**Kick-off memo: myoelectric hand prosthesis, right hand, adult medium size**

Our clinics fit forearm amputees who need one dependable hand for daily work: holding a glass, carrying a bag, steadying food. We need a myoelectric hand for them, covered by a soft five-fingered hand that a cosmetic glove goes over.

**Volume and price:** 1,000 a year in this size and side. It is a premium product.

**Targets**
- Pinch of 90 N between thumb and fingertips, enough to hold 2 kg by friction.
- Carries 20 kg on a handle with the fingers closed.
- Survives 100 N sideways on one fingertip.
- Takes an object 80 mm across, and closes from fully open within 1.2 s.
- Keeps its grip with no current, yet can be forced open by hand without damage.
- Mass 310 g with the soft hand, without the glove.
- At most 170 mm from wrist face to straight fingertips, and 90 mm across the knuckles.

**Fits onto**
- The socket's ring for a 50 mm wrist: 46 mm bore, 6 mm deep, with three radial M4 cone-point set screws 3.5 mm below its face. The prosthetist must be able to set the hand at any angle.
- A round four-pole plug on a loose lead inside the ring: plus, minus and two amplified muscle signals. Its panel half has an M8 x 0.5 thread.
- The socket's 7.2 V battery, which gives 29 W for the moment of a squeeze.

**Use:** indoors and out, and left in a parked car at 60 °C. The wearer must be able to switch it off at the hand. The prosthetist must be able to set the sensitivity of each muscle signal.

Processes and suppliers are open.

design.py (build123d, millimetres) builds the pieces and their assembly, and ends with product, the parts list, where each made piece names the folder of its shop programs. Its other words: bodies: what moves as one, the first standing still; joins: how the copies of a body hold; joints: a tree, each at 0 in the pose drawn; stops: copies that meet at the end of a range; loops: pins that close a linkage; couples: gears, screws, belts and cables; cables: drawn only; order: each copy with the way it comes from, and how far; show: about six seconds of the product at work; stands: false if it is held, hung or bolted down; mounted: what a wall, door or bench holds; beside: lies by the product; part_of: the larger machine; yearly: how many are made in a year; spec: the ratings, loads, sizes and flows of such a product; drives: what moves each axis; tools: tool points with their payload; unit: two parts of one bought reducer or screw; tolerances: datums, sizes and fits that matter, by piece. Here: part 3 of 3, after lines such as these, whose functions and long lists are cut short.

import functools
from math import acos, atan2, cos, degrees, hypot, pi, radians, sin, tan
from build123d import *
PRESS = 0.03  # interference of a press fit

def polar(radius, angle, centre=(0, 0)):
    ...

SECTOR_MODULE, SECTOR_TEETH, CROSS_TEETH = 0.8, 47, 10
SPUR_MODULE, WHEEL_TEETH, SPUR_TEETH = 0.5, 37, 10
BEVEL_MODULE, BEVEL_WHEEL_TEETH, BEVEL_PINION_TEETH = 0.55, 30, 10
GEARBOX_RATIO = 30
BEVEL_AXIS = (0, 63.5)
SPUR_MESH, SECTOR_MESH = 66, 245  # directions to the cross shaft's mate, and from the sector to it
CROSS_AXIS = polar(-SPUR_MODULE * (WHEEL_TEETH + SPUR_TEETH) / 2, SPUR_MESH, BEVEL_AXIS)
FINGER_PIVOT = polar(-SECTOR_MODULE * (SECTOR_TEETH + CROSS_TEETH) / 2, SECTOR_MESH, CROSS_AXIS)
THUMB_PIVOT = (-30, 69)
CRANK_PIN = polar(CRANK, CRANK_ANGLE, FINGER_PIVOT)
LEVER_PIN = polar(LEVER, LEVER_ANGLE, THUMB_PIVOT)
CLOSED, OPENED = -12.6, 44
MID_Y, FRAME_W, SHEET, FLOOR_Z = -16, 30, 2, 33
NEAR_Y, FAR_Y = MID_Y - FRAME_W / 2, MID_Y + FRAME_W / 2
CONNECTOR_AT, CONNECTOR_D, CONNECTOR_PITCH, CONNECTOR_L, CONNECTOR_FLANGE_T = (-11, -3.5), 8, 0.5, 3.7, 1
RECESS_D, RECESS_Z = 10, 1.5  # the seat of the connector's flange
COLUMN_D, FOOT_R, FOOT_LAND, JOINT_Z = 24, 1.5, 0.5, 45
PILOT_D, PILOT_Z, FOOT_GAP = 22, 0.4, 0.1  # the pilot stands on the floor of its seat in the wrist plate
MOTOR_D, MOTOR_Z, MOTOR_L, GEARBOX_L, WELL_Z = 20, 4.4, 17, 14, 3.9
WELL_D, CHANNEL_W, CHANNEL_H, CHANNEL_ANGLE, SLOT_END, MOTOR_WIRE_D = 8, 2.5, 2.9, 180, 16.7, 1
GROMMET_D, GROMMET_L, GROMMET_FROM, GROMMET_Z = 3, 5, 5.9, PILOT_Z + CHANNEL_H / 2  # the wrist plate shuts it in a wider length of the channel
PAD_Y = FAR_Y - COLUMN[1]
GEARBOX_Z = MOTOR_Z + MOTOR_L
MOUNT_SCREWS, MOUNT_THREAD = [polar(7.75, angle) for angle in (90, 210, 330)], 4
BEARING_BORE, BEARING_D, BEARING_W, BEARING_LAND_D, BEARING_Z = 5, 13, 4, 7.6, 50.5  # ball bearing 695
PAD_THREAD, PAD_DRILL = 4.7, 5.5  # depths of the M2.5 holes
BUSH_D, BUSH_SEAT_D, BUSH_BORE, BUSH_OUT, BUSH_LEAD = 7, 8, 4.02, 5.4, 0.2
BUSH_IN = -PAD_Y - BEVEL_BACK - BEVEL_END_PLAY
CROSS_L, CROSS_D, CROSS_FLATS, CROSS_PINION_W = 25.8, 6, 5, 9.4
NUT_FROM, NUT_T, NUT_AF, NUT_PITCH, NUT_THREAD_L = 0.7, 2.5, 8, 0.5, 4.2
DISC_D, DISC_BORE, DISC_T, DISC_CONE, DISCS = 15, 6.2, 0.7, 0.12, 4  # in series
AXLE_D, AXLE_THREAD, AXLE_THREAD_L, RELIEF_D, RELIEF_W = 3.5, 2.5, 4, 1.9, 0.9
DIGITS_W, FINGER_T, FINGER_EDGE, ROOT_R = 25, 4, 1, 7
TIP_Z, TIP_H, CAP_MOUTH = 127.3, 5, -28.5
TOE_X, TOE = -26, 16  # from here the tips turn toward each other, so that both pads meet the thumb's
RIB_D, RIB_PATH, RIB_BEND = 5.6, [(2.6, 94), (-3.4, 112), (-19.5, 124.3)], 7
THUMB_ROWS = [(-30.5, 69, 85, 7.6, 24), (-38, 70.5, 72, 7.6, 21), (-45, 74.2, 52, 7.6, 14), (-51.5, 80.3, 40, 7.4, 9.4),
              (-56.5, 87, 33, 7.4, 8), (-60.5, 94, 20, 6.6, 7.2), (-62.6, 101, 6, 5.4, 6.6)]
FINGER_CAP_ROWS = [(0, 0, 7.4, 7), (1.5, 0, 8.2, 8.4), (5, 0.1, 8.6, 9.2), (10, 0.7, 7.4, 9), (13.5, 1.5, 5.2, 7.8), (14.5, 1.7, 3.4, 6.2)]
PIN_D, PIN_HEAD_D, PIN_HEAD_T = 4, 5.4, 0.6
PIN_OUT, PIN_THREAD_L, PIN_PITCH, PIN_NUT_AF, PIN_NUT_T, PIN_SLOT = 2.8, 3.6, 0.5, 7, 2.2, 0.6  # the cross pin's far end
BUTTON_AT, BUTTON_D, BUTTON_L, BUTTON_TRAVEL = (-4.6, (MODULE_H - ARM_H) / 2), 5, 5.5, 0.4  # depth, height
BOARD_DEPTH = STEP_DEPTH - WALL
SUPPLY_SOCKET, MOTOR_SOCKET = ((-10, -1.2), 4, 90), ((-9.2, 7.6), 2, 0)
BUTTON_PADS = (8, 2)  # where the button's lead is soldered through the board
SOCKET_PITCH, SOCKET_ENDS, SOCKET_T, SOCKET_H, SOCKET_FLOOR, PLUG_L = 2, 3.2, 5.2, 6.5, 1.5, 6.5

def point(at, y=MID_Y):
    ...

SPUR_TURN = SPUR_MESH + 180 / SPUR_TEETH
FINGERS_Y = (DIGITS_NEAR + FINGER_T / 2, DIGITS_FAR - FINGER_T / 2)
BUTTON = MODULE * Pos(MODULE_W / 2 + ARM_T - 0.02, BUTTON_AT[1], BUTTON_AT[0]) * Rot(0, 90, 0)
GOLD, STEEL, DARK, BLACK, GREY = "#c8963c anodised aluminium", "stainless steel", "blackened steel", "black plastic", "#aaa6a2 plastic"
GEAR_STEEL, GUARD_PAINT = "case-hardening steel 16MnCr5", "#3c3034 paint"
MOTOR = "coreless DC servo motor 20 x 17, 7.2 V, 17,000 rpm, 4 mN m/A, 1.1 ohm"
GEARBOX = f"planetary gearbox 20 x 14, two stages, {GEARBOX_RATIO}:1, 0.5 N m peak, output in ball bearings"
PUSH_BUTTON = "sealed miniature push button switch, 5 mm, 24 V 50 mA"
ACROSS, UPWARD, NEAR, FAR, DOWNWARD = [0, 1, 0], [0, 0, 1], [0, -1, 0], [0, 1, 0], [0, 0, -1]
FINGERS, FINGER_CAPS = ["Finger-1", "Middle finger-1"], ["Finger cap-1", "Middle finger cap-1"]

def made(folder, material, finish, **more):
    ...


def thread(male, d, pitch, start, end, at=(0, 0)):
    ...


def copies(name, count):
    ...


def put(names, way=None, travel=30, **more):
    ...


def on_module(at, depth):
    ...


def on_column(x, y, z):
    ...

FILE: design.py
def motor_lead(side, finish):
    """From the plug, down beside the column and through the grommet to a solder tag."""
    beside = lambda r, z: on_column(*polar(side * MOTOR_WIRE_D / 2, CHANNEL_ANGLE + 90, polar(r, CHANNEL_ANGLE)), z)
    return {"d": MOTOR_WIRE_D, "finish": finish, "through": [
        ["frame", on_module(polar(side * SOCKET_PITCH / 2, 180, MOTOR_SOCKET[0]), PLUG_END), FAR], ["frame", beside(SLOT_END, 8), DOWNWARD],
        *[["frame", beside(r, GROMMET_Z), INTO_CHANNEL] for r in (COLUMN_D / 2 + FOOT_R, PILOT_D / 2, 2.3)]]}


PLUG_END = BOARD_DEPTH + SOCKET_FLOOR + PLUG_L
BUTTON_END = list((BUTTON * Pos(0, 0, -BUTTON_L)).position)
OFF_SPUR, OFF_SECTOR, INTO_CHANNEL = polar(-1.1, SPUR_MESH), polar(-2.5, SECTOR_MESH), [*polar(-1, CHANNEL_ANGLE), 0]

product = {
    "name": "Myoelectric hand prosthesis",
    "yearly": 1000,
    "pieces": {
        "Wrist plate": made("wrist_plate", "aluminium 6061-T6", GOLD),
        "Drive housing": made("drive_housing", "aluminium 6061-T6", GOLD),
        "Motor plate": made("motor_plate", "aluminium 6061-T6", "aluminium"),
        "Drive head": made("drive_head", "aluminium 6061-T6", GOLD, threads=[
            {"male": False, "d": AXLE_THREAD, "pitch": 0.45, "from": [CROSS_AXIS[0], PAD_Y, CROSS_AXIS[1]], "to": [CROSS_AXIS[0], PAD_Y + PAD_THREAD, CROSS_AXIS[1]]}]),
        "Gear guard": made("gear_guard", "ABS", "#2e2022 plastic"),
        "Frame": made("frame", "aluminium 6061-T6", GOLD),
        "Finger": made("finger", "aluminium 7075-T6", GOLD),
        "Middle finger": made("middle_finger", "aluminium 7075-T6", GOLD),
        "Thumb": made("thumb", "aluminium 7075-T6", GOLD),
        "Finger cap": made("finger_cap", "rubber NBR", GREY),
        "Middle finger cap": made("middle_finger_cap", "rubber NBR", GREY),
        "Thumb cap": made("thumb_cap", "rubber NBR", GREY),
        "Finger hub": made("finger_hub", "aluminium 7075-T6", "aluminium"),
        "Sector": made("sector", GEAR_STEEL, DARK),
        "Yoke": made("yoke", "steel C45", DARK),
        "Link": made("link", "phosphor bronze", "bronze"),
        "Link sleeve": made("link_sleeve", "stainless steel 420", DARK),
        "Cross pin": made("cross_pin", "stainless steel 420", STEEL, threads=thread(True, PIN_D, PIN_PITCH, PIN_THREAD_L - DIGITS_W - PIN_OUT, -DIGITS_W - PIN_OUT)),
        "Pivot pin": made("pivot_pin", "alloy steel 42CrMo4", DARK),
        "Pivot sleeve": made("pivot_sleeve", "stainless steel 420", STEEL),
        "Pivot bush": made("pivot_bush", "phosphor bronze", "bronze"),
        "Axle": made("axle", "stainless steel 420", STEEL, threads=thread(True, AXLE_THREAD, 0.45, -FRAME_W - RELIEF_W, -FRAME_W - AXLE_THREAD_L)),
        "Cross shaft": made("cross_shaft", GEAR_STEEL, DARK, threads=thread(True, CROSS_D, NUT_PITCH, 0, NUT_THREAD_L)),
        "Clutch hub": made("clutch_hub", "phosphor bronze", "bronze"),
        "Clutch wheel": made("clutch_wheel", GEAR_STEEL, DARK),
        "Pressure plate": made("pressure_plate", "phosphor bronze", "bronze"),
        "Bevel shaft": made("bevel_shaft", GEAR_STEEL, DARK),
        "Shaft bush": made("shaft_bush", "phosphor bronze", "bronze"),
        "Bevel wheel": made("bevel_wheel", GEAR_STEEL, "steel"),
        "Bevel pinion": made("bevel_pinion", GEAR_STEEL, "steel"),
        "Lock ring": made("lock_ring", "bearing steel 100Cr6", "steel"),
        "Lock spring": made("lock_spring", "spring steel", "steel"),
        "Lock driver": made("lock_driver", "alloy steel 42CrMo4", "steel"),
        "Lock output": made("lock_output", "alloy steel 42CrMo4", "steel"),
        "Module case": made("module_case", "ABS", BLACK),
        "Module lid": made("module_lid", "ABS", BLACK),
        "Trimmer plug": made("trimmer_plug", "silicone", "#f2f2f0 plastic"),
        "Board": made("board", "FR4", "green plastic"),
        "Wire guard": made("wire_guard", "stainless steel 304", GUARD_PAINT),
        "Guard plate": made("guard_plate", "stainless steel 304", GUARD_PAINT),
        "Inner hand": made("inner_hand", "silicone", "#c9a070 plastic"),
        "Finger core": made("finger_core", "stainless steel 304", STEEL),
        "Carrier wire": made("carrier_wire", "stainless steel 304", STEEL),
        "Cuff tie": {"bought": "waxed polyester twine 0.8 mm, wound four turns", "material": "PA6", "finish": "#d8c8b0 plastic", "grams": 0.3},
        "Motor": {"bought": MOTOR, "material": "steel", "finish": "steel", "grams": 17, "threads": thread(True, 10, 0.5, MOTOR_L, MOTOR_L + 1.5)},
        "Motor rotor": {"bought": MOTOR, "material": "copper", "finish": "copper", "grams": 6},
        "Gearbox": {"bought": GEARBOX, "material": "steel", "finish": "steel", "grams": 12,
                    "threads": sum((thread(False, 2, 0.4, GEARBOX_L, GEARBOX_L - MOUNT_THREAD, at) for at in MOUNT_SCREWS), thread(False, 10, 0.5, 0, 1.5))},
        "Gearbox sun": {"bought": GEARBOX, "material": "steel", "finish": "steel", "grams": 0.3},
        "Gearbox output": {"bought": GEARBOX, "material": "steel", "finish": "steel", "grams": 8},
        "Bearing outer ring": {"bought": "BEARING 695"},
        "Bearing inner ring": {"bought": "BEARING 695"},
        "Disc spring": {"bought": "disc spring 15 x 6.2 x 0.7, 1.1 high, 540 N at 0.28", "material": "spring steel", "finish": DARK, "grams": 0.8},
        "Clutch shim": {"bought": "shim rings DIN 988 6 x 12, a pack of 0.8, picked from 0.2 to 1.2", "material": "steel", "finish": "steel", "grams": 0.5},
        "Clutch nut": {"bought": "panel nut M6 x 0.5, 8 across flats, 2.5 high", "material": "steel", "finish": DARK, "grams": 0.5, "threads": thread(False, CROSS_D, NUT_PITCH, 0, NUT_T)},
        "Cross pin nut": {"bought": "ISO4035 M4x0.5", "finish": STEEL},
        "Wheel pin": {"bought": "coiled spring pin ISO 8748 1.5 x 8, 1.9 kN in double shear", "material": "spring steel", "finish": "steel", "grams": 0.1},
        "Link pin": {"bought": "hardened dowel pin ISO 8734 4 x 8", "material": "bearing steel 100Cr6", "finish": "steel", "grams": 0.8},
        "Stop pin": {"bought": "hardened dowel pin ISO 8734 3 x 10", "material": "bearing steel 100Cr6", "finish": "steel", "grams": 0.55},
        "Peg": {"bought": "ISO2338 2x4"},
        "Flange dowel": {"bought": "ISO2338 2x6"},
        "Frame dowel": {"bought": "ISO2338 3x6", "finish": DARK},
        "Foot screw": {"bought": "ISO10642 M3x6", "finish": STEEL},
        "Gearbox screw": {"bought": "ISO10642 M2x5", "finish": STEEL},
        "Flange screw": {"bought": "ISO7380 M2.5x8", "finish": STEEL},
        "Guard screw": {"bought": "ISO7045 M2x5", "finish": STEEL},
        "Frame screw": {"bought": "ISO7380 M2.5x6", "finish": DARK},
        "Pivot screw": {"bought": "ISO7380 M3x6", "finish": STEEL},
        "Ear screw": {"bought": "ISO7380 M3x10", "finish": STEEL},

        "Module screw": {"bought": "pan head screw M2 x 8 with a captive spring washer, DIN 6900", "material": "steel", "finish": STEEL, "grams": 0.35,
                         "threads": thread(True, 2, 0.4, 0, -7.2)},
        "Wrist connector": {"bought": "round panel connector, 4 poles, M8 x 0.5, 5 A, with its lead", "material": "brass", "finish": "nickel", "grams": 1.5,
                            "threads": thread(True, CONNECTOR_D, CONNECTOR_PITCH, 0, -CONNECTOR_L)},
        "Grommet": {"bought": "sleeve grommet for a 2 mm lead in a 3 mm hole", "material": "silicone", "finish": "black rubber", "grams": 0.05},
        **{f"{lead} {half}": {"bought": f"Micro-Lock Plus 2.0 {half}, {poles} poles, 4.7 A", "material": "PBT-GF30", "finish": "white plastic", "grams": 0.1 * poles}
           for lead, (_, poles, _) in (("Supply", SUPPLY_SOCKET), ("Motor", MOTOR_SOCKET)) for half in ("socket", "plug")},
        "Button body": {"bought": PUSH_BUTTON, "material": "PA6", "finish": BLACK, "grams": 0.3},
        "Button cap": {"bought": PUSH_BUTTON, "material": "PA6", "finish": BLACK, "grams": 0.1},
    },
    "bodies": {
        "frame": ["Wrist plate-1"],
        "fingers": [*FINGERS, *FINGER_CAPS, "Finger hub-1", "Sector-1", "Yoke-1", "Cross pin-1", "Cross pin nut-1", "Link sleeve-1", "Pivot bush-1", "Pivot bush-2"],
        "thumb": ["Thumb-1", "Thumb cap-1", "Link pin-1", "Pivot bush-3", "Pivot bush-4"],
        "link": ["Link-1"],
        # The nut is set, on a torque gauge, so that the greased cones slip at 3.05 N m (540 N, friction 0.11). That is 14.3 N m at the fingers, over the drive's peak,
        # and 0.44 N m at the gearbox, under its rating
        "cross shaft": ["Cross shaft-1", "Clutch hub-1", "Clutch wheel-1", "Pressure plate-1", "Clutch shim-1", *copies("Disc spring", DISCS), "Clutch nut-1"],
        "bevel shaft": ["Bevel shaft-1", "Bevel wheel-1", "Wheel pin-1"],
        # Driver, spring and output have 8 degrees of lost motion each way, in which the spring lets go or locks
        "lock": ["Bevel pinion-1", *copies("Bearing inner ring", 2), "Lock output-1", "Lock spring-1", "Lock driver-1", "Gearbox output-1"],
        "rotor": ["Motor rotor-1", "Gearbox sun-1"],
        "button": ["Button cap-1"],
    },
    # Screws, axle and nuts have a locking patch on their threads. The upper bearing's outer ring lies between the head's lip and the lock ring.
    # Teeth, bushes, lock and clutch all get the same stiff synthetic grease, without solid additives
    "joins": [
        ["Peg-1", "Frame-1", "press"],
        ["Frame dowel-1", "Drive head-1", "press"],
        ["Flange dowel-1", "Drive housing-1", "press"],
        ["Stop pin-1", "Drive head-1", "press"],
        *[["Wheel pin-1", piece, "press"] for piece in ("Bevel wheel-1", "Bevel shaft-1")],
        ["Gearbox sun-1", "Motor rotor-1", "press"],
        ["Lock ring-1", "Drive head-1", "press"],
        ["Shaft bush-1", "Drive head-1", "press"],
        *[[piece, "Bevel pinion-1", "glue"] for piece in (*copies("Bearing inner ring", 2), "Lock output-1")],
        *[[piece, "Finger hub-1", "press"] for piece in (*FINGERS, "Sector-1", "Yoke-1")],
        *[[bush, host, "press"] for bush, host in zip(copies("Pivot bush", 4), ("Finger hub-1", "Finger hub-1", "Thumb-1", "Thumb-1"))],
        ["Link pin-1", "Thumb-1", "press"],
        *[[f"{digit} cap-1", f"{digit}-1", "glue"] for digit in ("Finger", "Middle finger", "Thumb")],
        ["Module lid-1", "Module case-1", "weld"],  # ultrasonic: board, button and case are changed as one module
        ["Button body-1", "Module case-1", "glue"],
        ["Wire guard-1", "Guard plate-1", "weld"],
        ["Carrier wire-1", "Finger core-1", "weld"],
        *[[wire, "Inner hand-1", "glue"] for wire in ("Finger core-1", "Carrier wire-1")],  # with silicone adhesive
        ["Cuff tie-1", "Inner hand-1", "tie"],
        *[[plug, "Module lid-1", "snap"] for plug in copies("Trimmer plug", 2)],
        *[[f"{lead} socket-1", "Board-1", "solder"] for lead in ("Supply", "Motor")],
        *[[f"{lead} plug-1", f"{lead} socket-1", "press"] for lead in ("Supply", "Motor")],  # latched, and pulled by hand
    ],
    # The bush's length from its step sets the bevel wheel's mounting distance
    "tolerances": {"Shaft bush": {"general": "ISO 2768-mK", "datums": [[BUSH_SEAT_D / 2 - BUSH_LEAD, 0, 0], [BUSH_BORE / 2, 0, -BUSH_IN / 2]],
                                  "features": [{"at": [(BUSH_SEAT_D + PRESS) / 2, 0, -BUSH_IN / 2], "size": "h6"},
                                               {"at": [(BUSH_SEAT_D + BUSH_BORE) / 4, 0, -BUSH_IN], "place": 0.02}]}},
    "joints": [
        {"name": "grip", "type": "hinge", "on": "frame", "moves": "fingers", "at": point(FINGER_PIVOT), "axis": ACROSS, "range": [CLOSED, OPENED]},
        {"name": "thumb", "type": "hinge", "on": "frame", "moves": "thumb", "at": point(THUMB_PIVOT), "axis": ACROSS},
        {"name": "link", "type": "hinge", "on": "fingers", "moves": "link", "at": point(CRANK_PIN), "axis": ACROSS},
        {"name": "cross shaft", "type": "hinge", "on": "frame", "moves": "cross shaft", "at": point(CROSS_AXIS), "axis": ACROSS},
        {"name": "bevel shaft", "type": "hinge", "on": "frame", "moves": "bevel shaft", "at": point(BEVEL_AXIS, FAR_Y), "axis": ACROSS},
        {"name": "lock", "type": "hinge", "on": "frame", "moves": "lock", "at": on_column(0, 0, BEARING_Z + BEARING_W / 2), "axis": UPWARD},
        {"name": "rotor", "type": "hinge", "on": "frame", "moves": "rotor", "at": on_column(0, 0, GEARBOX_Z), "axis": UPWARD},
        {"name": "button", "type": "slide", "on": "frame", "moves": "button", "at": list(BUTTON.position), "axis": [-1, 0, 0], "range": [0, BUTTON_TRAVEL]},
    ],
    "loops": [{"between": ["link", "thumb"], "at": point(LEVER_PIN), "axis": ACROSS}],
    "couples": [
        {"follows": "cross shaft", "drive": "grip", "ratio": -SECTOR_TEETH / CROSS_TEETH, "between": ["Cross shaft-1", "Sector-1"]},
        {"follows": "bevel shaft", "drive": "cross shaft", "ratio": -WHEEL_TEETH / SPUR_TEETH, "between": ["Bevel shaft-1", "Clutch wheel-1"]},
        {"follows": "lock", "drive": "bevel shaft", "ratio": -BEVEL_WHEEL_TEETH / BEVEL_PINION_TEETH, "between": ["Bevel pinion-1", "Bevel wheel-1"]},
        {"follows": "rotor", "drive": "lock", "ratio": GEARBOX_RATIO, "between": ["Gearbox sun-1", "Gearbox output-1"], "unit": True},
    ],
    "stops": [{"joint": "grip", "at": CLOSED, "between": ["Finger cap-1", "Thumb cap-1"]}, {"joint": "grip", "at": OPENED, "between": ["Clutch hub-1", "Stop pin-1"]}],
    # Peak: 15.5 mN m at the 4 A limit x 30 x 0.8, less 32 N mm of drag in the lock, x 52.2 x 0.67 gives over 11.7 N m, a pinch of over 90 N.
    # Rated is at 2.4 A, and a short-time figure for the seconds of a grip, which the lock then holds; running without end, the motor gives about 2.7 N m here.
    # Speed: 15,700 rpm against the lock's drag / 1,565 gives 60 degrees a second
    "drives": [{"joint": "grip", "by": ["Motor-1", "Motor rotor-1"], "rated": 6.3, "peak": 11.7, "speed": 60, "brake": True}],
    "tools": [{"on": "Finger cap-1", "at": point((CAP_MOUTH - FINGER_CAP_ROWS[-1][0], TIP_Z)), "payload_kg": 2}],
    # VBAT: 7.2 V, 4 A for the 0.3 s of a squeeze, from the socket's protected battery through the wrist connector and the four-core supply cable to J1 and a 5 A fuse.
    # VM: behind two transistors back to back, which block a reversed battery and switch the hand off.
    # 3V3: 10 mA, from the regulator on VM, for the controller.
    # Motor: a bridge of four 12 A transistors, each with its own gate driver output on VM, through J2 and the motor's two wires. Shunt, comparator and timer chop it at 4 A at most.
    # The controller sets that current from the muscle signal (2 A to open), and stops after 0.3 s at the limit or 2 s of running. The reverse lock is the brake, and needs no current.
    # Muscle signals, open and close: the other two cores of the supply cable, each past an ESD diode and through 82k, its gain trimmer and a 50 Hz filter to an analogue input.
    # A full battery on these cores gives 3.1 V at most there. The controller takes off the drop in the shared minus core, which it knows from the shunt.
    # Button: its own two-core lead to a push-button latch, which cuts VM after one second, whatever the controller does.
    "cables": [
        {"d": 2.4, "finish": "black rubber", "through": [["frame", point((CONNECTOR_AT[0], RECESS_Z + CONNECTOR_FLANGE_T), CONNECTOR_AT[1]), UPWARD], ["frame", on_column(-18, -4.5, 14.5), UPWARD],
                                                         ["frame", on_module(SUPPLY_SOCKET[0], PLUG_END), NEAR]]},
        motor_lead(1, "red plastic"), motor_lead(-1, "black plastic"),
        {"d": 1, "finish": "black rubber", "through": [["frame", BUTTON_END, [-1, 0, 0]], ["frame", on_module(polar(3, 90, BUTTON_PADS), BOARD_DEPTH + 2.5), DOWNWARD],
                                                       ["frame", on_module(BUTTON_PADS, BOARD_DEPTH), NEAR]]},
    ],
    # The drive is built upside down on its head, so that each part of the lock drops in where it can be seen; the wrist plate closes it last
    "order": [
        put("Drive head-1"), put("Shaft bush-1", NEAR, 12), put(["Frame dowel-1", "Stop pin-1"], NEAR, 8),
        {"group": "pinion", "steps": [put("Bevel pinion-1"), put(["Bearing outer ring-1", "Bearing inner ring-1"], DOWNWARD, 18)]},
        put("@pinion", DOWNWARD, 22), put("Lock ring-1", DOWNWARD, 14), put(["Bearing outer ring-2", "Bearing inner ring-2"], DOWNWARD, 14),
        put("Lock output-1", DOWNWARD, 10), put("Lock spring-1", DOWNWARD, 10), put("Lock driver-1", DOWNWARD, 10),
        {"group": "gearmotor", "steps": [
            put(["Motor-1", "Motor rotor-1"]), put(["Gearbox-1", "Gearbox sun-1", "Gearbox output-1"], UPWARD, 10), put("Motor plate-1", UPWARD, 8), put(copies("Gearbox screw", 3), UPWARD, 8)]},
        put("@gearmotor", DOWNWARD, 8),
        {"group": "housing", "steps": [put("Drive housing-1"), put("Flange dowel-1", UPWARD, 8)]},
        put("@housing", DOWNWARD, 45), put(copies("Flange screw", 4), UPWARD, 40), put("Grommet-1", DOWNWARD, 8),
        put("Bevel wheel-1", UPWARD, 18), put("Bevel shaft-1", NEAR, 24), put("Wheel pin-1", [cos(radians(SPUR_TURN)), 0, sin(radians(SPUR_TURN))], 14),
        {"group": "frame", "steps": [put("Frame-1"), put("Peg-1", FAR, 6)]},
        put("@frame", NEAR, 40), put(copies("Frame screw", 2), NEAR, 38),
        {"group": "clutch", "steps": [
            put("Cross shaft-1"), *[put(piece, FAR, 20) for piece in (
                *copies("Disc spring", DISCS), "Clutch shim-1", "Pressure plate-1", "Clutch wheel-1", "Clutch hub-1", "Clutch nut-1")]]},
        put("@clutch", path=[[OFF_SPUR[0], 0, OFF_SPUR[1]], [20, 0, -6], [20, 0, 0]]), put("Axle-1", NEAR, 40),
        {"group": "thumb", "steps": [
            put("Thumb-1"), put("Pivot bush-3", NEAR, 8), put("Pivot bush-4", FAR, 8), put("Pivot sleeve-2", NEAR, 28), put("Link-1", [1, 0, 0], 15), put("Link pin-1", FAR, 15),
            put("Thumb cap-1", list(Vector(*polar(1, 90 + THUMB_ROWS[-1][2])).rotate(Axis.X, 90)), 16)]},
        {"group": "digits", "steps": [
            put("Finger-1"), put("Cross pin-1", NEAR, 30), put("Sector-1", FAR, 30), put("Finger hub-1", FAR, 30), put("Link sleeve-1", FAR, 22),
            put("@thumb", FAR, 40), put("Yoke-1", FAR, 10), put("Middle finger-1", FAR, 10), put("Cross pin nut-1", FAR, 6),
            put("Pivot bush-1", NEAR, 8), put("Pivot bush-2", FAR, 8), put("Pivot sleeve-1", NEAR, 28),
            *[put(cap, [-cos(radians(TOE)), side * sin(radians(TOE)), 0], 15) for cap, side in zip(FINGER_CAPS, (1, -1))]]},
        put("@digits", path=[[OFF_SECTOR[0], 0, OFF_SECTOR[1]], [0, 0, 35]]),
        put(copies("Pivot pin", 2), NEAR, 35), put(copies("Pivot screw", 2), NEAR, 10), put(["Pivot screw-3", "Ear screw-1"], FAR, 30),
        {"group": "board", "steps": [put("Board-1"), put(["Supply socket-1", "Motor socket-1"], FAR, 6)]},
        {"group": "module", "steps": [
            put("Module case-1"), put(["Button body-1", "Button cap-1"], [1, 0, 0], 8), put("@board", NEAR, 12), put("Module lid-1", NEAR, 6),
            put(copies("Trimmer plug", 2), NEAR, 10)]},
        put("@module", [1, 0, 0], 50),
        {"group": "guard", "steps": [put("Wire guard-1"), put("Guard plate-1", UPWARD, 10)]},
        put("@guard", path=[[0, 0, -1], [2, 0, 0], [0, 0, -55]]), put(copies("Module screw", 2), DOWNWARD, 30),
        {"group": "wrist", "steps": [put("Wrist plate-1"), put("Wrist connector-1", UPWARD, 8)]},
        put("@wrist", DOWNWARD, 10), put(copies("Foot screw", 3), DOWNWARD, 12), put(["Supply plug-1", "Motor plug-1"], FAR, 5.5),
        put("Gear guard-1", UPWARD, 15), put("Guard screw-1", UPWARD, 15), put("Inner hand-1", FAR, 80),
        {"group": "core", "steps": [put("Finger core-1"), put("Carrier wire-1", NEAR, 6)]},
        put("@core", in_place="threaded"),  # the three soft fingers are stretched over its legs
        put("Cuff tie-1", in_place="tied"),
    ],
    "show": [{"move": {"button": BUTTON_TRAVEL}, "seconds": 0.4}, {"move": {"button": 0}, "seconds": 0.3}, {"move": {"grip": OPENED}, "seconds": 1.2},
             {"move": {"grip": CLOSED}, "seconds": 1.4}, {"move": {"grip": 22}, "seconds": 1}, {"move": {"grip": CLOSED}, "seconds": 1}, {"move": {"grip": 0}, "seconds": 0.7}],
    "stands": False,
    "mounted": ["Wrist plate-1"],
    "part_of": "forearm prosthesis",  # whose socket holds battery and electrodes
    "beside": ["Inner hand-1", "Finger core-1", "Carrier wire-1", "Cuff tie-1"],  # in use it is pulled over the mechanism, tied, and bends with the digits
    # The mass is that of mechanism and inner hand together; the watts are those of a squeeze. Loads: the pinch, 20 kg on a handle in both fingers, and a knock from the side
    "spec": {"grams": 310, "volts": 7.2, "watts": 29,
             "loads": [{"on": "Thumb cap-1", "newtons": 90, "way": [-1, 0, -0.3]}, *[{"on": cap, "newtons": 45, "way": [0.6, 0, 0.8]} for cap in FINGER_CAPS],
                       *[{"on": finger, "newtons": 100, "way": UPWARD, "at": point(RIB_PATH[-1], y)} for finger, y in zip(FINGERS, FINGERS_Y)],
                       {"on": "Finger cap-1", "newtons": 100, "way": FAR}]},
}
